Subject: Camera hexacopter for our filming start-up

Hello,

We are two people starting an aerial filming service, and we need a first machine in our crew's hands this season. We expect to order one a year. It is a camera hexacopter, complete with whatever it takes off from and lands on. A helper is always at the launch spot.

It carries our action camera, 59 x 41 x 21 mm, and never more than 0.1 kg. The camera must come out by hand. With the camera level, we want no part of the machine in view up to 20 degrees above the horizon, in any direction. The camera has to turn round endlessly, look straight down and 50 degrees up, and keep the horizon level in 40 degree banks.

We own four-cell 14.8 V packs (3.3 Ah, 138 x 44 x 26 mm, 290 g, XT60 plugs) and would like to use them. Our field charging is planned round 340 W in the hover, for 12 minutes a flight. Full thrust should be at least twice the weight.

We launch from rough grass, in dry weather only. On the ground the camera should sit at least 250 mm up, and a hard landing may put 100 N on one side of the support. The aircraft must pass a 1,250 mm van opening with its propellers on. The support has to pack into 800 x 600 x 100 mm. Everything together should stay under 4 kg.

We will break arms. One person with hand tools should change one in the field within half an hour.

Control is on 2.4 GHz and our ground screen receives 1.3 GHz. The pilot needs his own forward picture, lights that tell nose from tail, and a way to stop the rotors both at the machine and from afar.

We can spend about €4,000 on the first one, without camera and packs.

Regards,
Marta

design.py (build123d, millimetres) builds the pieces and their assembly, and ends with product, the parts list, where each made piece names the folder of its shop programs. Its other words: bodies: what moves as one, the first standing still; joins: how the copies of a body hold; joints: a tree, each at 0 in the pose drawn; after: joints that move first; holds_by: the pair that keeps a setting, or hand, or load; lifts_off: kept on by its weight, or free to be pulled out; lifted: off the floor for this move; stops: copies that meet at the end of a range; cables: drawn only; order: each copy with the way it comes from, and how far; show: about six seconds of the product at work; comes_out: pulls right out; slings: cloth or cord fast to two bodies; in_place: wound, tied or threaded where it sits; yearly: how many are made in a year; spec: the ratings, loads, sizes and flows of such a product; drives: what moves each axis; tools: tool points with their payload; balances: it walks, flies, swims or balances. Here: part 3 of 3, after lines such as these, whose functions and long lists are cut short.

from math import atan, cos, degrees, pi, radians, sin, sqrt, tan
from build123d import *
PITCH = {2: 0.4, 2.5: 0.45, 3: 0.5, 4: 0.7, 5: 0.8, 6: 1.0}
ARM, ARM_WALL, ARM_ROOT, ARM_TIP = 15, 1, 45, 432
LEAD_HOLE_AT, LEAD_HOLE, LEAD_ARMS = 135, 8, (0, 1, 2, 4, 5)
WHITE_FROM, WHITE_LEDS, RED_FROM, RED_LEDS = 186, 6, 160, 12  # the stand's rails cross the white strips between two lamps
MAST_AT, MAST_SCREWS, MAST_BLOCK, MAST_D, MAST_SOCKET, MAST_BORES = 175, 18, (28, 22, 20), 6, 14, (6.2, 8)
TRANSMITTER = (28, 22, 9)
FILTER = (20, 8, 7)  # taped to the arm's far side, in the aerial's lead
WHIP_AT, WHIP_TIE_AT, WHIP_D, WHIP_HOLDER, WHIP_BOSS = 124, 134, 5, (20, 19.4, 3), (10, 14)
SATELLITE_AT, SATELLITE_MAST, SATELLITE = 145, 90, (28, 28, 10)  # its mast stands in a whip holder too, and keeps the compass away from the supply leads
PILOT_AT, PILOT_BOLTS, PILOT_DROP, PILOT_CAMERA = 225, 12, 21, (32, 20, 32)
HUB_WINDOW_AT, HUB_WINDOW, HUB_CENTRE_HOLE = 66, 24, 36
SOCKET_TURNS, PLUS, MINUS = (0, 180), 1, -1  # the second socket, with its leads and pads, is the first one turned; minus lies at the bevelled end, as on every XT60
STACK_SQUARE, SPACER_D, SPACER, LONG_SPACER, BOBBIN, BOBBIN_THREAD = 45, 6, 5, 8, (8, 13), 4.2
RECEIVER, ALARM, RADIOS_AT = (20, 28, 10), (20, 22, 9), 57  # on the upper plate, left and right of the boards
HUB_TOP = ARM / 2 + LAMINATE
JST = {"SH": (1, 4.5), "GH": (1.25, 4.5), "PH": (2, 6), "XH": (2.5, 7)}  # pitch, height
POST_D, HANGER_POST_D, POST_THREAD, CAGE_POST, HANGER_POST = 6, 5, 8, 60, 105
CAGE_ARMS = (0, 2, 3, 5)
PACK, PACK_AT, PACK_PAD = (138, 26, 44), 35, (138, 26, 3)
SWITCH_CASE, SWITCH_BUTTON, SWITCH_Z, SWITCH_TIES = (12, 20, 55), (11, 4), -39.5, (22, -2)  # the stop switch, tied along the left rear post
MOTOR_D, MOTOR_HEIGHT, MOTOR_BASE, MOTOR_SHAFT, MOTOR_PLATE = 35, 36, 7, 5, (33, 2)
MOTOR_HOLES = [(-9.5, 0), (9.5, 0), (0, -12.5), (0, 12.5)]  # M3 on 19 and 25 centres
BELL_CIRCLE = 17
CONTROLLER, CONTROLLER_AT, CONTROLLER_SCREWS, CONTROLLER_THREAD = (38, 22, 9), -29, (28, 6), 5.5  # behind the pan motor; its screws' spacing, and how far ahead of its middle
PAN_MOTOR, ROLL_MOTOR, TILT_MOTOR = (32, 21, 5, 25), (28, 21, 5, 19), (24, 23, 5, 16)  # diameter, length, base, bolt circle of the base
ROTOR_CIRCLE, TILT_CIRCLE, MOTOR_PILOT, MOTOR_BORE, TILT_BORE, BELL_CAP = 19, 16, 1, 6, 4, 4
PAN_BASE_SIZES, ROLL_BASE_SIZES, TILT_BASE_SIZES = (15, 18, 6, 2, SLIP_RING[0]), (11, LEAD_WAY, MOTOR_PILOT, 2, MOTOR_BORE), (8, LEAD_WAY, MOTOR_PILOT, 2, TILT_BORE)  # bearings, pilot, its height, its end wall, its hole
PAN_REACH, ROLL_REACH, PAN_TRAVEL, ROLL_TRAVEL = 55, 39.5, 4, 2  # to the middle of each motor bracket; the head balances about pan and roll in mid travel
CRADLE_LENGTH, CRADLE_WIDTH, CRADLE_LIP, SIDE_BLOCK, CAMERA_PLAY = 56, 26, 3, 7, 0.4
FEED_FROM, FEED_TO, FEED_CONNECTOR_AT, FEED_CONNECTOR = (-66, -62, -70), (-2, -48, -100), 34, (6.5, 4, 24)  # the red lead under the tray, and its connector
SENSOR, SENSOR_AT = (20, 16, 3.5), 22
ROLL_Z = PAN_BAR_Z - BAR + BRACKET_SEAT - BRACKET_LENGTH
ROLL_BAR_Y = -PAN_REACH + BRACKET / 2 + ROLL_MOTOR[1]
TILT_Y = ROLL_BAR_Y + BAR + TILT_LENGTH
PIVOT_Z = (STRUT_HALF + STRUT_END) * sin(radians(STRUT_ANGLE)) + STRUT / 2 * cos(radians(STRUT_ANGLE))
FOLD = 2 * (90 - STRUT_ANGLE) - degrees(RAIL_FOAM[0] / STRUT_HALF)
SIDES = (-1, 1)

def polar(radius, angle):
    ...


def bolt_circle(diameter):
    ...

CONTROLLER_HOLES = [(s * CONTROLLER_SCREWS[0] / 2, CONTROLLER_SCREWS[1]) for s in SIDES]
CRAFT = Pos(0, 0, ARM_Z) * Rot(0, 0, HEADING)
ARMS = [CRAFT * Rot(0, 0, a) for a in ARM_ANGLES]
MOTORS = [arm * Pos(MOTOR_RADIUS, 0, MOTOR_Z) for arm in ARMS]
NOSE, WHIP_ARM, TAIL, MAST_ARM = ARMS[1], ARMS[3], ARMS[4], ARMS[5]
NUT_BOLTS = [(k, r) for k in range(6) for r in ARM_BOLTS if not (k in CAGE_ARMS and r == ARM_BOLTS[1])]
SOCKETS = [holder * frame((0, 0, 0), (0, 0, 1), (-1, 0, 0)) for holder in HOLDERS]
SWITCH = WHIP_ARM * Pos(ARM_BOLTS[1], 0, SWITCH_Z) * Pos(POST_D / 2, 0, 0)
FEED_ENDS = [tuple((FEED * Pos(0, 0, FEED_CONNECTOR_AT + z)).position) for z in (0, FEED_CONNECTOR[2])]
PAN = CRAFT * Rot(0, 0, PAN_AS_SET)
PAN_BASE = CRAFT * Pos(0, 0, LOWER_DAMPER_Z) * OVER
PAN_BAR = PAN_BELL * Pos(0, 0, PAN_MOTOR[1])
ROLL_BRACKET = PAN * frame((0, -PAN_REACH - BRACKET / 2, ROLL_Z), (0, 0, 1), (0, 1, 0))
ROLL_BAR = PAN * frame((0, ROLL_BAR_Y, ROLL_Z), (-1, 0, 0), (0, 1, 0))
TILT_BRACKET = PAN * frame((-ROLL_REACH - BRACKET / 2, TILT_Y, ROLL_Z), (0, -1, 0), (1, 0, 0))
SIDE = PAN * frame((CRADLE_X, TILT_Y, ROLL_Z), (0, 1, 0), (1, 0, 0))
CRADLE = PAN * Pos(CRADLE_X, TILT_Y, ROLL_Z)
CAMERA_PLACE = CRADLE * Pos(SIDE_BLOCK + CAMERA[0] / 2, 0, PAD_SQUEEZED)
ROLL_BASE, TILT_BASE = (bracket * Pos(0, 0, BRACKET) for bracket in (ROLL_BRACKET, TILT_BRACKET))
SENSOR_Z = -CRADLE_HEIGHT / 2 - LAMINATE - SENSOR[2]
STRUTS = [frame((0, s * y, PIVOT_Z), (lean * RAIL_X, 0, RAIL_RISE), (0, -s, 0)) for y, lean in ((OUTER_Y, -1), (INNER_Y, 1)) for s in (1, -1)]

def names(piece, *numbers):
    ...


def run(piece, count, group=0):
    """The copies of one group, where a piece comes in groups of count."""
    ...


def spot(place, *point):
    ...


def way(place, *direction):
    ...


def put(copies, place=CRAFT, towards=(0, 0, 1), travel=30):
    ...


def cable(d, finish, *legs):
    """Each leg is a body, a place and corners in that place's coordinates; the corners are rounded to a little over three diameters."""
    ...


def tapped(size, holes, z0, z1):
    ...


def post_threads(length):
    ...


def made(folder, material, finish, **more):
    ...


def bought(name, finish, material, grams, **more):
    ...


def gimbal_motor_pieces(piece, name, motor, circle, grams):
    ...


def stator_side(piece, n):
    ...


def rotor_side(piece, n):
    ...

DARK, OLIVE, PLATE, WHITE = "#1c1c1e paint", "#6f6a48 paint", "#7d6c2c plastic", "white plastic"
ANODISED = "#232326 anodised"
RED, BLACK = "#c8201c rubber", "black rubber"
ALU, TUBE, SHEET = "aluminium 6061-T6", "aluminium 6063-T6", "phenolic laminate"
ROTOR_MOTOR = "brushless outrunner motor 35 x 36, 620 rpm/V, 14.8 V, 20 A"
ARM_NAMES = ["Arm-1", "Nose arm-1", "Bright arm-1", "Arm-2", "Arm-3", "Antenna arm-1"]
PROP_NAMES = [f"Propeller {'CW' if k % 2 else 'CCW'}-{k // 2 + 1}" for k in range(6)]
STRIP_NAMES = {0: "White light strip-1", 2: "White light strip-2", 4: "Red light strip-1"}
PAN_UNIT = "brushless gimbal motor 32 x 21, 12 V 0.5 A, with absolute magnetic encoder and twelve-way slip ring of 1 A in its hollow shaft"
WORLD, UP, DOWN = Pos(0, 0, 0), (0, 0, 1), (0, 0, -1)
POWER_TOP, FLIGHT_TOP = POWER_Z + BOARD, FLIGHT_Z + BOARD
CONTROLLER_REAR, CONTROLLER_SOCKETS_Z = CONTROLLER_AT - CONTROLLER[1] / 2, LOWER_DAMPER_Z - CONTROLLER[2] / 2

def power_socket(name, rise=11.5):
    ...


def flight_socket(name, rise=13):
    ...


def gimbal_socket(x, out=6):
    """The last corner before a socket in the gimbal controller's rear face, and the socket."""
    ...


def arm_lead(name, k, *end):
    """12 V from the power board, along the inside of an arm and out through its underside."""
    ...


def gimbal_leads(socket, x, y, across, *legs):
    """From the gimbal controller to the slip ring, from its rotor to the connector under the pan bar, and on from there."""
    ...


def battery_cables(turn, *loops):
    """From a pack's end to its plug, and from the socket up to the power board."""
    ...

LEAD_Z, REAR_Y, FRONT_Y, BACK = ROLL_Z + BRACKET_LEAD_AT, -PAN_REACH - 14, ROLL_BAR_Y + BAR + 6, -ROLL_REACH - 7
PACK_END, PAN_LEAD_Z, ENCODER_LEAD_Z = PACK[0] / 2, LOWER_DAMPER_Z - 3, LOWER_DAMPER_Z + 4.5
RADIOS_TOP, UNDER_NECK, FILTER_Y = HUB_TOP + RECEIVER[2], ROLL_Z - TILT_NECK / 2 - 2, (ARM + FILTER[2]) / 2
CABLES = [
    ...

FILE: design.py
    *battery_cables(SOCKET_TURNS[1], [(PACK_END, -PACK_AT + 4, -50), (115, -8, -50)], [(PACK_END, -PACK_AT, -32), (115, -16, -32)]),
    *[arm_lead(f"light {k // 2 + 1}", k, (start - 12, 0, -8.6), (start, 0, -8.3)) for k, start in zip(STRIP_NAMES, (WHITE_FROM, WHITE_FROM, RED_FROM))],
    arm_lead("pilot camera", 1, (PILOT_AT - 36, 0, -11.5), (PILOT_AT - 22, 0, -24), (PILOT_AT - PILOT_CAMERA[1] / 2, 0, -24)),
    arm_lead("transmitter", 5, (MAST_AT - 26, 0, -20), (MAST_AT - TRANSMITTER[0] / 2, 0, -20)),
    cable(2, BLACK, power_socket("video", 14.5), ("airframe", MAST_ARM, (60, -4.8, 24.5), (78, -4.8, 15), (92, -4.8, 15), (108, -11, 12), (135, -10, 2), (MAST_AT - 9, -19, -6), (MAST_AT - 9, -19, -20), (MAST_AT - 9, -TRANSMITTER[1] / 2, -20))),
    cable(1.8, BLACK, ("airframe", MAST_ARM * Pos(MAST_AT, 0, 0), (-6, TRANSMITTER[1] / 2, -20), (-6, 18, -20), (-19, 18, -14), (-19, FILTER_Y, 0), (-FILTER[0] / 2, FILTER_Y, 0))),
    cable(1.8, BLACK, ("airframe", MAST_ARM * Pos(MAST_AT, 0, 0), (FILTER[0] / 2, FILTER_Y, 0), (18, FILTER_Y, 0), (18, 19, 12), (0, 19, 16.5), (0, MAST_D / 2, 16.5))),
    cable(1.5, RED, power_socket("flight", FLIGHT_TOP + 8 - POWER_TOP), ("airframe", CRAFT, *flight_socket("power")[::-1])),
    *[cable(1.2, finish, ("airframe", CRAFT * Pos(0, (n - 1.5) * JST["PH"][0], 0), *flight_socket("receiver"), (-RADIOS_AT + 6, 0, FLIGHT_TOP + 3), (-RADIOS_AT + 6, 0, RADIOS_TOP)))
      for n, finish in enumerate((RED, BLACK, "white rubber", "white rubber"))],
    cable(1.2, BLACK, ("airframe", CRAFT, *flight_socket("alarm", 10), (RADIOS_AT - 8, 0, FLIGHT_TOP + 3), (RADIOS_AT - 8, 0, HUB_TOP + 2.5))),
    cable(1.4, BLACK, ("airframe", CRAFT, *flight_socket("satellite", 12)), ("airframe", ARMS[2], (50, -4.8, 32), (78, -4.8, 15), (92, -4.8, 15), (SATELLITE_AT, -7, 15), (SATELLITE_AT, -7, ARM / 2 + WHIP_HOLDER[2] + SATELLITE_MAST))),
    cable(1.4, RED, ("airframe", CRAFT, *flight_socket("stop"), (*polar(HUB_WINDOW_AT - 8, 240), FLIGHT_TOP - 1), (*polar(HUB_WINDOW_AT - 8, 240), -15)),
          ("airframe", SWITCH, (-14, 20, 23), (SWITCH_CASE[0] / 2, 17, 12), (SWITCH_CASE[0] / 2, SWITCH_CASE[1] / 2, 12))),
    cable(1.4, "white rubber", ("airframe", CRAFT, (-RADIOS_AT, -RECEIVER[1] / 2, 14), (-RADIOS_AT, -RECEIVER[1] / 2 - 10, 14)), ("airframe", WHIP_ARM, (76, -4.8, 14), (92, -4.8, 14), (WHIP_AT - 12, -16, 14.5), (WHIP_AT, -14, 14.5), (WHIP_AT, -WHIP_D / 2, 14.5))),
    cable(2.2, RED, power_socket("gimbal", 16), ("airframe", CRAFT, (*polar(HUB_WINDOW_AT - 5, 234), POWER_TOP + 12), (*polar(HUB_WINDOW_AT + 2, 234), -18), (*FEED_FROM[:2], -22), FEED_FROM, FEED_ENDS[0])),
    cable(2.2, RED, ("airframe", CRAFT, FEED_ENDS[1], FEED_TO, (5, CONTROLLER_REAR - 12, -122), *gimbal_socket(10, 12))),
    cable(1.4, BLACK, ("airframe", CRAFT, *flight_socket("gimbal"), (*polar(HUB_WINDOW_AT - 7, 246), FLIGHT_TOP - 1), (*polar(HUB_WINDOW_AT - 2, 246), -15), (-68, -66, -15), (-68, -66, -75), (-6, -52, -104), *gimbal_socket(3, 8))),
    cable(1.2, "white rubber", ("airframe", CRAFT, (CONTROLLER[0] / 2, CONTROLLER_AT + 4, CONTROLLER_SOCKETS_Z), (25, CONTROLLER_AT + 4, CONTROLLER_SOCKETS_Z), (25, 0, PAN_LEAD_Z), (PAN_MOTOR[0] / 2, 0, PAN_LEAD_Z))),
    cable(1.2, "white rubber", ("airframe", CRAFT, (CONTROLLER[0] / 2, CONTROLLER_AT - 2, CONTROLLER_SOCKETS_Z), (31, CONTROLLER_AT + 4, CONTROLLER_SOCKETS_Z), (31, -8, CONTROLLER_SOCKETS_Z), (31, 0, ENCODER_LEAD_Z), (PAN_BASE_SIZES[1] / 2, 0, ENCODER_LEAD_Z))),
    *gimbal_leads(-7, 0, 0.9, 5, ("pan link", PAN, (7, 5 - PAN_REACH, LEAD_Z + 5), (7, 5 - PAN_REACH, ROLL_Z + 12))),
    *gimbal_leads(-13, -0.8, -0.5, -5, ("pan link", PAN, (-0.7, 10 - PAN_REACH, LEAD_Z), (-0.7, REAR_Y, LEAD_Z), (-0.7, REAR_Y, ROLL_Z), (-0.7, -PAN_REACH, ROLL_Z)),
                  ("roll link", PAN, (-0.7, ROLL_BAR_Y, ROLL_Z), (-0.7, FRONT_Y, ROLL_Z), (-ROLL_REACH + 5, FRONT_Y, ROLL_Z + 4), (-ROLL_REACH + 5, TILT_Y - 11.3, ROLL_Z + 4))),
    *gimbal_leads(-2, 0.8, -0.5, 0, ("pan link", PAN, (0.7, 10 - PAN_REACH, LEAD_Z), (0.7, REAR_Y, LEAD_Z), (0.7, REAR_Y, ROLL_Z), (0.7, -PAN_REACH, ROLL_Z)),
                  ("roll link", PAN, (0.7, ROLL_BAR_Y, ROLL_Z), (0.7, FRONT_Y + 1.3, ROLL_Z), (-18, FRONT_Y + 1.3, ROLL_Z), (-30, FRONT_Y + 5, UNDER_NECK), (BACK + 2, FRONT_Y + 9, UNDER_NECK), (BACK, TILT_Y - 16, ROLL_Z), (BACK, TILT_Y, ROLL_Z), (-ROLL_REACH, TILT_Y, ROLL_Z)),
                  ("cradle", CRADLE, (0, 0, 0), (SIDE_BLOCK - 1, 0, 0), (SIDE_BLOCK - 1, 0, SENSOR_Z + 0.8), (SENSOR_AT - SENSOR[0] / 2, 0, SENSOR_Z + 1.4))),
]


def arm_steps(k):
    n, arm = k + 1, ARMS[k]
    extra = {1: [put(run("Crush sleeve", 2), arm), put("Pilot bracket-1", arm, DOWN), put(run("Pilot bolt", 2), arm, DOWN, 60), put(run("Pilot nut", 2), arm), put("Pilot camera-1", arm, DOWN, 40), put("Pilot screw-1", arm, (0, -1, 0)), put("Pilot screw-2", arm, (0, 1, 0))],
             2: [put("Whip holder-2", arm), {"put": ["Holder tie-2"], "in_place": "tied"}, put("Satellite receiver-1", arm)],
             3: [put("Whip holder-1", arm), {"put": ["Holder tie-1"], "in_place": "tied"}, put("Whip antenna-1", arm)],
             5: [put(run("Crush sleeve", 2, 1), arm), put("Antenna mount-1", arm), put(run("Mount screw", 2), arm, UP, 60), put(run("Long spacer", 2), arm, DOWN), put("Video transmitter-1", arm, DOWN), put("Cloverleaf antenna-1", arm), put("Video filter-1", arm, (0, 1, 0))]}
    return [{"put": [ARM_NAMES[k]]}, put(f"Motor plate-{n}", arm), put([*stator_side("Motor", n), *rotor_side("Motor", n), f"Motor shaft-{n}"], arm), put(run("Motor screw", 4, k), arm, DOWN),
            {"group": f"adapter {n}", "steps": [{"put": [f"Prop adapter-{n}"]}, put(run("Drive pin", 2, k), arm)]}, put(f"@adapter {n}", arm), put(run("Adapter screw", 4, k), arm),
            put([f"Arm grommet-{n}", f"Hub grommet-{n}"], arm), put(f"Speed controller-{n}", arm), put(f"Motor connector-{n}", arm),
            *[put(f"Lead grommet-{m}", arm, DOWN) for m, host in enumerate(LEAD_ARMS, 1) if host == k],
            *[put(STRIP_NAMES[k], arm, DOWN) for _ in range(k in STRIP_NAMES)], {"put": [f"Cable tie-{n}"], "in_place": "tied"}, *extra.get(k, [])]


def arm_fitting(k):
    """One arm at a time slides in between the hub plates, and is dowelled, bolted and plugged in before the next."""
    nuts = [f"Arm nut-{n}" for n, (host, _) in enumerate(NUT_BOLTS, 1) if host == k] + [f"Cage post-{n}" for n, host in enumerate(CAGE_ARMS, 1) if host == k]
    return [{"group": f"arm {k + 1}", "steps": arm_steps(k)}, put(f"@arm {k + 1}", ARMS[k], (1, 0, 0), 70), put(run("Hub sleeve", 2, k)), put(run("Arm bolt", 2, k), CRAFT, UP, 40),
            *[put(nut, CRAFT, DOWN) for nut in nuts], put(f"Controller plug-{k + 1}", ARMS[k], (1, 0, 0), 15)]


def frame_steps(first, rail, foot_rail):
    """Two rails between two struts; the upper rail takes its foam first."""
    far, near = STRUTS[first], STRUTS[first + 1]
    return [put([rail, foot_rail], far, UP, 40), put(f"Rail foam-{first // 2 + 1}", far, UP, 470), put(f"Stand strut-{first + 2}", near, DOWN),
            *[put([f"Rail {piece}-{n + 1}", f"Foot {piece}-{n + 1}"], STRUTS[n], DOWN) for n in (first, first + 1) for piece in ("washer", "screw")]]


PAN_FIXED, PAN_TURNING = [*stator_side("Pan motor", 1), "Pan encoder-1", "Slip ring case-1"], [*rotor_side("Pan motor", 1), "Pan encoder magnet-1", "Slip ring rotor-1"]
GIMBAL_STEPS = [
    {"put": ["Damper plate-2"]}, put([*PAN_FIXED, *PAN_TURNING], CRAFT, DOWN), put(run("Pan motor screw", 4)), put("Gimbal controller-1", CRAFT, DOWN), put(run("Controller screw", 2)),
    {"group": "pan arm", "steps": [{"put": ["Motor bracket-1"]}, put("Stop pin-1", ROLL_BRACKET), put("Bracket grommet-1", ROLL_BRACKET), put("Lead bush-1", ROLL_BRACKET, DOWN),
                                   put("Pan bar-1"), put("Pan connector-1", PAN_BAR, UP, 10), put(run("Bracket screw", 2))]},
    put("@pan arm", CRAFT, DOWN), put(run("Bell screw", 4), CRAFT, DOWN, 20),
    put([*stator_side("Roll motor", 1), *rotor_side("Roll motor", 1)], ROLL_BRACKET), put("Roll cap-1", ROLL_BRACKET, DOWN), put(run("Roll motor screw", 4), ROLL_BRACKET, DOWN),
    put("Roll bar-1", ROLL_BAR), put("Lead bush-2", ROLL_BAR), put(run("Bell screw", 4, 1), ROLL_BAR),
    {"group": "tilt arm", "steps": [
        {"put": ["Tilt bracket-1"]}, put("Stop pin-2", TILT_BRACKET), put("Lead bush-3", TILT_BRACKET, DOWN),
        put([*stator_side("Tilt motor", 1), *rotor_side("Tilt motor", 1)], TILT_BRACKET), put(run("Tilt motor screw", 4), TILT_BRACKET, DOWN),
        put("Side block-1", SIDE), put("Lead bush-4", SIDE), put(run("Bell screw", 4, 2), SIDE), put("Cradle plate-1", CRADLE, DOWN), put(run("Cradle screw", 2), CRADLE, DOWN), put("Camera pad-1", CRADLE, UP, 50), put("Gimbal sensor-1", CRADLE, DOWN)]},
    put("@tilt arm", ROLL_BAR, UP, 60), put(run("Tilt bracket screw", 2), ROLL_BAR, DOWN), put("Camera-1", CRADLE, (1, 0, 0), 70), {"put": ["Camera strap-1"], "in_place": "tied"},
]

AIRCRAFT_STEPS = [
    {"put": ["Lower hub plate-1"]}, put(run("Socket holder", 2)),
    {"group": "power board", "steps": [{"put": ["Power board-1"]}, put(run("Controller socket", 6)), put(run("Arm fuse", 6))]},
    {"group": "power stack", "steps": [{"put": ["Upper hub plate-1"]}, put(run("Stack screw", 4), CRAFT, DOWN), put(run("Spacer", 4)), put("@power board"), put(run("Bobbin", 4))]},
    put("@power stack", CRAFT, UP, 80), put(run("Holder bolt", 4), CRAFT, UP, 40), put(run("Holder nut", 4), CRAFT, DOWN),
    *[step for n, socket in enumerate(SOCKETS) for step in (put(f"Battery socket-{n + 1}", socket, DOWN), put(run("Socket screw", 2, n), socket, DOWN))],
    *[step for k in range(6) for step in arm_fitting(k)],
    {"group": "flight board", "steps": [{"put": ["Flight board-1"]}, put("Stop receiver-1")]}, put("@flight board"), put(run("Board screw", 4)), put(["Receiver-1", "Alarm-1", "Barometer foam-1"]), put("Dome-1", CRAFT, UP, 60), put(run("Dome screw", 4)), put(run("Dome nut", 4), CRAFT, DOWN),
    {"group": "gimbal", "steps": GIMBAL_STEPS},
    {"group": "hanger", "steps": [
        {"put": ["Battery tray-1"]}, put(run("Hanger post", 4), CRAFT, DOWN), put(run("Hanger screw", 4)),
        put("Damper plate-1", CRAFT, DOWN), put(run("Damper plate screw", 4), CRAFT, DOWN), put(run("Damper ball", 4), CRAFT, DOWN), put("@gimbal", CRAFT, DOWN), put(run("Battery pad", 2))]},
    put("@hanger", CRAFT, DOWN, 80), put(run("Tray screw", 4), CRAFT, DOWN), put("Gimbal connector-1", CRAFT, (0, -1, 0)),
    put("Battery-1", CRAFT, (0, -1, 0), 80), put("Battery-2", CRAFT, (0, 1, 0), 80), {"put": run("Battery strap", 4), "in_place": "threaded"},
    put("Stop switch-1", SWITCH, (1, 0, 0)), {"put": run("Switch tie", 2), "in_place": "tied"}, *[put(f"Battery plug-{n}", socket, DOWN, 15) for n, socket in enumerate(SOCKETS, 1)],
    {"put": ["Stay wire-1"], "in_place": "threaded"}, put("Turnbuckle-1"), put(PROP_NAMES), put(run("Prop washer", 6)), put(run("Prop nut", 6)),
]


def copies_in(steps):
    return [copy for step in steps for copy in (copies_in(step["steps"]) if "steps" in step else step["put"]) if not copy.startswith("@")]


MOVING = {
    **{f"rotor {k + 1}": [*rotor_side("Motor", k + 1), *[f"{piece}-{k + 1}" for piece in ("Motor shaft", "Prop adapter", "Prop washer", "Prop nut")], *run("Adapter screw", 4, k), *run("Drive pin", 2, k), PROP_NAMES[k]] for k in range(6)},
    "pan link": [*PAN_TURNING, "Pan bar-1", "Pan connector-1", *run("Bell screw", 4), "Motor bracket-1", *run("Bracket screw", 2), "Stop pin-1", "Bracket grommet-1", "Lead bush-1",
                 *stator_side("Roll motor", 1), "Roll cap-1", *run("Roll motor screw", 4)],
    "roll link": [*rotor_side("Roll motor", 1), "Roll bar-1", *run("Bell screw", 4, 1), "Tilt bracket-1", *run("Tilt bracket screw", 2), "Stop pin-2", *names("Lead bush", 2, 3),
                  *stator_side("Tilt motor", 1), *run("Tilt motor screw", 4)],
    "cradle": [*rotor_side("Tilt motor", 1), "Side block-1", "Lead bush-4", *run("Bell screw", 4, 2), "Camera pad-1", "Cradle plate-1", *run("Cradle screw", 2), "Camera-1", "Camera strap-1", "Gimbal sensor-1"],
}
INNER_FRAME = [*run("Stand strut", 2, 1), "Short rail-1", "Short foot rail-1", "Rail foam-2", *[copy for piece in ("Rail washer", "Rail screw", "Foot washer", "Foot screw") for copy in run(piece, 2, 1)]]


def spin(turns):
    return {f"rotor {k + 1}": 360 * turns * (-1) ** k for k in range(6)}


product = {
    "name": "Camera hexacopter on its launch stand",
    "yearly": 1,
    "pieces": {
        "Stand strut": made("stand_strut", TUBE, OLIVE), "Long rail": made("long_rail", ALU, OLIVE), "Short rail": made("short_rail", ALU, OLIVE),
        "Long foot rail": made("long_foot_rail", ALU, "aluminium"), "Short foot rail": made("short_foot_rail", ALU, "aluminium"), "Rail foam": made("rail_foam", "foam", "#b08a3c foam"),
        "Lower hub plate": made("lower_hub_plate", SHEET, PLATE), "Upper hub plate": made("upper_hub_plate", SHEET, PLATE), "Battery tray": made("battery_tray", SHEET, PLATE), "Dome": made("dome", "PETG", "clear"),
        "Arm": made("arm", TUBE, ANODISED), "Bright arm": made("arm", TUBE, "aluminium"), "Nose arm": made("nose_arm", TUBE, ANODISED), "Antenna arm": made("antenna_arm", TUBE, "aluminium"),
        "Hub sleeve": made("hub_sleeve", ALU, "aluminium"), "Socket holder": made("socket_holder", "PA12", "black plastic"), "Motor plate": made("motor_plate", ALU, ANODISED),
        "Prop adapter": made("prop_adapter", "aluminium 7075-T6", "aluminium"), "Prop washer": made("prop_washer", ALU, "aluminium"), "Battery pad": made("battery_pad", "foam", "black foam"),
        "Power board": made("power_board", "FR4", "red plastic"), "Flight board": made("flight_board", "FR4", "green plastic"),
        "Whip holder": made("whip_holder", "PA12", WHITE), "Antenna mount": made("antenna_mount", "PA12", WHITE), "Pilot bracket": made("pilot_bracket", "aluminium 5052-H32", "aluminium"),
        "Damper plate": made("damper_plate", SHEET, "#3a3c38 plastic"), "Camera pad": made("camera_pad", "foam", "black foam"), "Barometer foam": made("barometer_foam", "foam", "black foam"), "Cradle plate": made("cradle_plate", SHEET, "black plastic"),
        "Pan bar": made("pan_bar", ALU, ANODISED), "Roll bar": made("roll_bar", ALU, ANODISED), "Motor bracket": made("motor_bracket", ALU, ANODISED), "Tilt bracket": made("tilt_bracket", ALU, ANODISED),
        "Side block": made("side_block", ALU, ANODISED), "Roll cap": made("roll_cap", ALU, "aluminium"),

        "Cage post": bought("round aluminium standoff M3 x 60, tapped at both ends", ANODISED, "aluminium", 4.3, threads=post_threads(CAGE_POST)),
        "Hanger post": bought("round aluminium standoff M3 x 105, tapped at both ends", "aluminium", "aluminium", 5.3, threads=post_threads(HANGER_POST)),
        "Crush sleeve": bought("aluminium spacer 5 x 3.2 x 14", "aluminium", "aluminium", 0.4), "Lead bush": bought("nylon sleeve 8 x 6 x 4", "black plastic", "PA6", 0.1),
        "Spacer": bought("nylon spacer 6 x 3.2 x 5", WHITE, "PA6", 0.1), "Long spacer": bought("nylon spacer 6 x 3.2 x 8", "black plastic", "PA6", 0.2),
        "Motor base": bought(ROTOR_MOTOR, DARK, "aluminium", 15, threads=tapped(3, MOTOR_HOLES, 0, MOTOR_BASE)),
        "Motor stator": bought(ROTOR_MOTOR, "steel", "steel", 26), "Motor winding": bought(ROTOR_MOTOR, "copper", "copper", 16), "Motor bearing": bought(ROTOR_MOTOR, "steel", "steel", 1.8),
        "Motor shaft": bought(ROTOR_MOTOR, "steel", "steel", 6), "Motor magnet ring": bought(ROTOR_MOTOR, DARK, "steel", 28),
        "Motor bell": bought(ROTOR_MOTOR, DARK, "aluminium", 8, threads=tapped(2.5, bolt_circle(BELL_CIRCLE), MOTOR_HEIGHT, MOTOR_HEIGHT - 5)),
        **gimbal_motor_pieces("Pan motor", PAN_UNIT, PAN_MOTOR, ROTOR_CIRCLE, (11, 11, 6, 8, 13)),
        "Pan encoder": bought(PAN_UNIT, "green plastic", "FR4", 0.5), "Pan encoder magnet": bought(PAN_UNIT, "steel", "steel", 1),
        "Slip ring case": bought(PAN_UNIT, "black plastic", "plastic", 3), "Slip ring rotor": bought(PAN_UNIT, "black plastic", "plastic", 1),
        **gimbal_motor_pieces("Roll motor", "brushless gimbal motor 28 x 21 with hollow shaft, 12 V 0.5 A", ROLL_MOTOR, ROTOR_CIRCLE, (7, 8, 5, 6, 11)),
        **gimbal_motor_pieces("Tilt motor", "brushless gimbal motor 24 x 23 with hollow shaft, 12 V 0.5 A", TILT_MOTOR, TILT_CIRCLE, (6, 8, 4, 5, 10)),

        "Gimbal controller": bought("three-axis brushless gimbal controller 12 V, 1.5 A a motor, in a case with keyed sockets", "#5c1c20 anodised", "aluminium", 12, threads=tapped(2, CONTROLLER_HOLES, 0, -CONTROLLER_THREAD)),
        "Propeller CCW": bought("carbon propeller 13 x 5.5, right hand, bore 6 and two holes on 12", "#77767a plastic", "carbon composite", 16), "Propeller CW": bought("carbon propeller 13 x 5.5, left hand, bore 6 and two holes on 12", "#77767a plastic", "carbon composite", 16),
        "Speed controller": bought("brushless speed controller 14.8 V 30 A, sleeved", "black plastic", "plastic", 26),
        "Battery": bought("lithium polymer battery pack 4S 14.8 V 3300 mAh 25C with balance lead", "#2f4fb0 plastic", "plastic", 290),
        "Battery socket": bought("XT60 panel socket, 60 A continuous", "black plastic", "PA6", 6),
        "Controller socket": bought("XT30 board socket, right-angled, 30 A peak", "black plastic", "PA6", 1.5), "Controller plug": bought("XT30 plug, 30 A peak", "black plastic", "PA6", 1),
        "Stop switch": bought("latching push-button stop switch 24 V 0.5 A in a case, with lead", "#6b7066 plastic", "plastic", 8), "Switch tie": bought("cable tie 3.6 x 150", WHITE, "PA6", 0.4),
        "Battery plug": bought("XT60 plug, 60 A continuous", "black plastic", "PA6", 4), "Battery strap": bought("hook-and-loop strap 25 mm", "black fabric", "fabric", 3),
        "Camera strap": bought("hook-and-loop strap 10 mm", "black fabric", "fabric", 1),
        "Receiver": bought("radio receiver 2.4 GHz 5 V, eight channels and one switched output", WHITE, "plastic", 9), "Whip antenna": bought("whip antenna 2.4 GHz", WHITE, "plastic", 3),
        "Alarm": bought("low-voltage alarm buzzer 5 V", "black plastic", "plastic", 5),
        "Arm fuse": bought("surface-mount fuse 30 A 32 V, 10 x 3 x 3", WHITE, "plastic", 0.3),
        "Stop receiver": bought("receiver module 868 MHz 5 V, with coded and guarded hand button", "black plastic", "plastic", 2),
        "Satellite receiver": bought("satellite receiver with compass 5 V, on a carbon mast 5 x 90", "black plastic", "plastic", 14),
        "Video transmitter": bought("video transmitter 1.3 GHz 12 V 200 mW", "white paint", "aluminium", 14, threads=tapped(3, [(s * MAST_SCREWS / 2, 0) for s in SIDES], TRANSMITTER[2], TRANSMITTER[2] - 6.5)),
        "Video filter": bought("in-line coaxial low-pass filter 1.3 GHz, 50 dB at 2.4 GHz", "steel", "brass", 5),
        "Cloverleaf antenna": bought("cloverleaf antenna 1.3 GHz", "#e8d2d2 paint", "copper", 9),
        "Pilot camera": bought("pilot's video camera 12 V 1 W", "#55585a plastic", "plastic", 22, threads=[{"male": False, "d": 2, "pitch": PITCH[2], "from": [0, s * PILOT_CAMERA[0] / 2, 0], "to": [0, s * (PILOT_CAMERA[0] / 2 - 5.5), 0]} for s in SIDES]),
        "Camera": bought("action camera 59 x 41 x 21 with its own cell", "#202422 plastic", "plastic", 75), "Gimbal sensor": bought("gyro and accelerometer module MPU-6050 3.3 V", "black plastic", "plastic", 2),
        "White light strip": bought("LED strip 12 V 1.4 W, white, self-adhesive", WHITE, "plastic", 3), "Red light strip": bought("LED strip 12 V 1.4 W, twelve lamps, red, self-adhesive", "#e03038 plastic", "plastic", 3),
        "Cable tie": bought("cable tie 3.6 x 150", WHITE, "PA6", 0.4), "Holder tie": bought("cable tie 3.6 x 150", WHITE, "PA6", 0.4),
        "Hub grommet": bought("rubber grommet 11 x 1", BLACK, "rubber", 0.2), "Arm grommet": bought("rubber grommet 11 x 1", BLACK, "rubber", 0.2), "Bracket grommet": bought("rubber grommet 8 x 5", BLACK, "rubber", 0.2),
        "Lead grommet": bought("rubber grommet 8 x 1", BLACK, "rubber", 0.1), "Pan connector": bought("three keyed connector pairs JST SH, 1 A", "black plastic", "PA6", 1),
        "Motor connector": bought("keyed three-pole connector pair MR30, 30 A peak", "black plastic", "PA6", 3), "Gimbal connector": bought("keyed two-pole connector pair JST RCY, 3 A", "#d8242c plastic", "PA6", 1),
        "Bobbin": bought("anti-vibration bobbin 8 x 13, M3 female at both ends", BLACK, "rubber", 1.5, threads=[*tapped(3, [(0, 0)], 0, BOBBIN_THREAD), *tapped(3, [(0, 0)], BOBBIN[1], BOBBIN[1] - BOBBIN_THREAD)]),
        "Damper ball": bought("rubber gimbal damper ball, 40 Shore A, with lips 9.5 x 2 for holes of 6", "#b8bcc0 rubber", "rubber", 0.6),
        "Stay wire": bought("stainless wire rope 1 mm, coated", "#d8c8c8 plastic", "stainless steel", 10, flexible=True), "Turnbuckle": bought("turnbuckle M3 with lock nuts and crimp ends", "blackened steel", "steel", 9),
        "Stop pin": bought("hardened dowel pin ISO 8734, 3 m6 x 30", "steel", "hardened steel", 1.65), "Drive pin": bought("hardened dowel pin ISO 8734, 3 m6 x 10", "steel", "hardened steel", 0.55),
        "Stand cord": bought("polyester cord 3 mm", "#9a968c fabric", "fabric", 3),
        **{piece: {"bought": size} for size, pieces in {
            "ISO4762 M2x6": ("Pilot screw", "Cradle screw", "Controller screw"), "ISO4762 M2x8": ("Tilt bracket screw",), "ISO4762 M2.5x6": ("Adapter screw", "Pan motor screw"), "ISO4762 M3x40": ("Mount screw",), "ISO4762 M5x35": ("Pivot bolt",),
            "ISO7380 M2.5x8": ("Bracket screw", "Bell screw"), "ISO7380 M2.5x10": ("Tilt motor screw",), "ISO7380 M2.5x12": ("Roll motor screw",), "ISO7380 M3x5": ("Board screw",), "TAPPING 2.9x13": ("Socket screw",),
            "ISO7380 M3x8": ("Motor screw", "Damper plate screw", "Dome screw"), "ISO7380 M3x10": ("Tray screw", "Hanger screw"), "ISO7380 M3x12": ("Stack screw",),
            "ISO7380 M3x22": ("Pilot bolt",), "ISO7380 M3x25": ("Arm bolt", "Holder bolt"), "ISO7380 M4x12": ("Foot screw",), "ISO7380 M5x12": ("Rail screw",), "ISO7089 M4": ("Foot washer",),
            "ISO10511 M3": ("Arm nut", "Pilot nut", "Holder nut", "Dome nut"), "ISO7040 M5": ("Pivot nut",), "ISO7040 M6": ("Prop nut",), "ISO7089 M5": ("Rail washer", "Bolt washer"), "NYLON M5": ("Pivot washer",),
        }.items() for piece in pieces},
    },
    "bodies": {"stand": ["Stand strut-1"], "inner frame": INNER_FRAME,
               "airframe": [copy for copy in copies_in(AIRCRAFT_STEPS) if not any(copy in body for body in MOVING.values())], **MOVING},
    # Every screw without a lock nut is set with medium thread locker, which is not listed as a join
    "joins": [
        *[[f"Rail foam-{n}", f"{rail}-1", "glue"] for n, rail in ((1, "Long rail"), (2, "Short rail"))],
        *[[cord, rail, "tie"] for cord in run("Stand cord", 2) for rail in ("Long foot rail-1", "Short foot rail-1")],
        *[join for k, arm in enumerate(ARM_NAMES) for join in ([f"Speed controller-{k + 1}", arm, "glue"], [f"Cable tie-{k + 1}", f"Speed controller-{k + 1}", "tie"], [f"Cable tie-{k + 1}", arm, "tie"],
                                                              [f"Motor connector-{k + 1}", arm, "glue"], [f"Arm grommet-{k + 1}", arm, "snap"], [f"Hub grommet-{k + 1}", arm, "snap"])],
        *[join for k in range(6) for join in ([f"Controller socket-{k + 1}", "Power board-1", "solder"], [f"Arm fuse-{k + 1}", "Power board-1", "solder"], [f"Controller plug-{k + 1}", f"Controller socket-{k + 1}", "press"],
                                              *[[pin, f"Prop adapter-{k + 1}", "press"] for pin in run("Drive pin", 2, k)])],
        *[[tie, held, "tie"] for tie in run("Switch tie", 2) for held in ("Stop switch-1", "Cage post-3")], ["Pan connector-1", "Pan bar-1", "glue"],
        *[[strip, ARM_NAMES[k], "glue"] for k, strip in STRIP_NAMES.items()],
        *[[f"Lead grommet-{n}", ARM_NAMES[k], "snap"] for n, k in enumerate(LEAD_ARMS, 1)],
        ["Turnbuckle-1", "Stay wire-1", "crimp"], ["Camera pad-1", "Cradle plate-1", "glue"], ["Barometer foam-1", "Flight board-1", "glue"], ["Stop receiver-1", "Flight board-1", "solder"],
        ["Receiver-1", "Upper hub plate-1", "glue"], ["Alarm-1", "Upper hub plate-1", "glue"], ["Gimbal sensor-1", "Cradle plate-1", "glue"],
        ["Camera strap-1", "Camera-1", "tie"], ["Camera strap-1", "Cradle plate-1", "tie"], ["Stop pin-1", "Motor bracket-1", "press"], ["Stop pin-2", "Tilt bracket-1", "press"],
        ["Holder tie-2", "Whip holder-2", "tie"], ["Holder tie-2", ARM_NAMES[2], "tie"], ["Satellite receiver-1", "Whip holder-2", "glue"],
        ["Holder tie-1", "Whip holder-1", "tie"], ["Holder tie-1", ARM_NAMES[3], "tie"], ["Video filter-1", ARM_NAMES[5], "glue"], ["Whip antenna-1", "Whip holder-1", "glue"], ["Cloverleaf antenna-1", "Antenna mount-1", "glue"],
        *[join for n in (1, 2) for join in ([f"Battery pad-{n}", "Battery tray-1", "glue"], [f"Battery plug-{n}", f"Battery socket-{n}", "press"])],
        *[join for n in (1, 2) for strap in run("Battery strap", 2, n - 1) for join in ([strap, f"Battery-{n}", "tie"], [strap, f"Battery pad-{n}", "tie"])],
        *[[bush, seat, "glue"] for bush, seat in zip(run("Lead bush", 4), ("Motor bracket-1", "Roll bar-1", "Tilt bracket-1", "Side block-1"))],
        ["Bracket grommet-1", "Motor bracket-1", "snap"],
        *[[ball, plate, "snap"] for ball in run("Damper ball", 4) for plate in run("Damper plate", 2)],
    ],
    "joints": [
        {"name": "take-off", "type": "slide", "on": "stand", "moves": "airframe", "at": spot(CRAFT, 0, 0, 0), "axis": UP, "range": [0, 400], "lifts_off": True, "comes_out": True, "holds_by": "load"},
        {"name": "fold", "type": "hinge", "on": "stand", "moves": "inner frame", "at": [0, 0, PIVOT_Z], "axis": [0, -1, 0], "range": [0, FOLD], "after": {"take-off": 400}, "lifted": True},
        *[{"name": f"rotor {k + 1}", "type": "hinge", "on": "airframe", "moves": f"rotor {k + 1}", "at": spot(MOTORS[k], 0, 0, MOTOR_HEIGHT / 2), "axis": UP} for k in range(6)],
        # Pan turns endlessly on its slip ring; pins stop tilt 5 past its range, and roll 2 past its own.
        {"name": "pan", "type": "hinge", "on": "airframe", "moves": "pan link", "at": spot(PAN_BASE, 0, 0, PAN_MOTOR[1] / 2), "axis": UP},
        {"name": "roll", "type": "hinge", "on": "pan link", "moves": "roll link", "at": spot(ROLL_BASE, 0, 0, ROLL_MOTOR[1] / 2), "axis": way(PAN, 0, 1, 0), "range": [-45, 45]},
        {"name": "tilt", "type": "hinge", "on": "roll link", "moves": "cradle", "at": spot(TILT_BASE, 0, 0, TILT_MOTOR[1] / 2), "axis": way(PAN, 1, 0, 0), "range": [-90, 60]},
    ],
    "stops": [{"joint": "fold", "at": FOLD, "between": ["Rail foam-1", "Rail foam-2"]}],
    "slings": [[cord, "stand", "inner frame"] for cord in run("Stand cord", 2)],
    "drives": [
        *[{"joint": f"rotor {n}", "by": [f"Motor stator-{n}", f"Motor magnet ring-{n}"], "rated": 0.2, "peak": 0.3, "speed": 55000, "brake": False} for n in range(1, 7)],
        {"joint": "pan", "by": ["Pan motor stator-1", "Pan motor magnet ring-1"], "rated": 0.06, "peak": 0.1, "speed": 120, "brake": False},
        *[{"joint": joint, "by": [f"{motor} stator-1", f"{motor} magnet ring-1"], "rated": 0.04, "peak": 0.06, "speed": 200, "brake": False} for motor, joint in (("Roll motor", "roll"), ("Tilt motor", "tilt"))],
    ],
    "tools": [{"on": "Camera-1", "at": spot(CAMERA_PLACE, 0, 0, 0), "payload_kg": 0.1}],
    "balances": True,
    "cables": CABLES,
    # The leads are threaded, soldered and plugged as their pieces go in, which is not listed
    "order": [
        {"group": "inner frame", "steps": [{"put": ["Stand strut-3"]}, *frame_steps(2, "Short rail-1", "Short foot rail-1")]},
        {"put": ["@inner frame"]}, put("Pivot washer-1", STRUTS[0], DOWN), put("Pivot washer-2", STRUTS[1], DOWN), put("Stand strut-1", STRUTS[0], DOWN), *frame_steps(0, "Long rail-1", "Long foot rail-1"),
        *[step for n in (1, 2) for step in (put(f"Bolt washer-{n}", STRUTS[n - 1], DOWN), put(f"Pivot bolt-{n}", STRUTS[n - 1], DOWN, 50), put(f"Pivot washer-{n + 2}", STRUTS[n - 1]), put(f"Pivot nut-{n}", STRUTS[n - 1]))],
        {"put": run("Stand cord", 2), "in_place": "tied"},
        {"group": "aircraft", "steps": AIRCRAFT_STEPS}, put("@aircraft", WORLD, UP, 300),
    ],
    "show": [
        {"move": spin(2), "seconds": 1},
        {"move": {**spin(6), "take-off": 400}, "seconds": 1.5, "steady": True},
        {"move": {**spin(10), "pan": -150, "tilt": -75}, "seconds": 1.5, "steady": True},
        {"move": {**spin(13), "pan": -200, "tilt": 20, "roll": 35}, "seconds": 1, "steady": True},
        {"move": {**spin(16), "pan": -110, "tilt": 0, "roll": -20}, "seconds": 1, "steady": True},
        {"move": {**spin(19), "take-off": 0, "pan": 0, "roll": 0}, "seconds": 1.5},
    ],
    "spec": {"grams": 3650, "volts": 14.8, "watts": 340, "run_hours": 0.2,
             "loads": [{"on": "Motor base-2", "newtons": 14, "way": UP},  # full thrust, on the arm with the most holes
                       {"on": "Long rail-1", "newtons": 100, "way": DOWN}]},  # a hard landing, on the longer rail
}
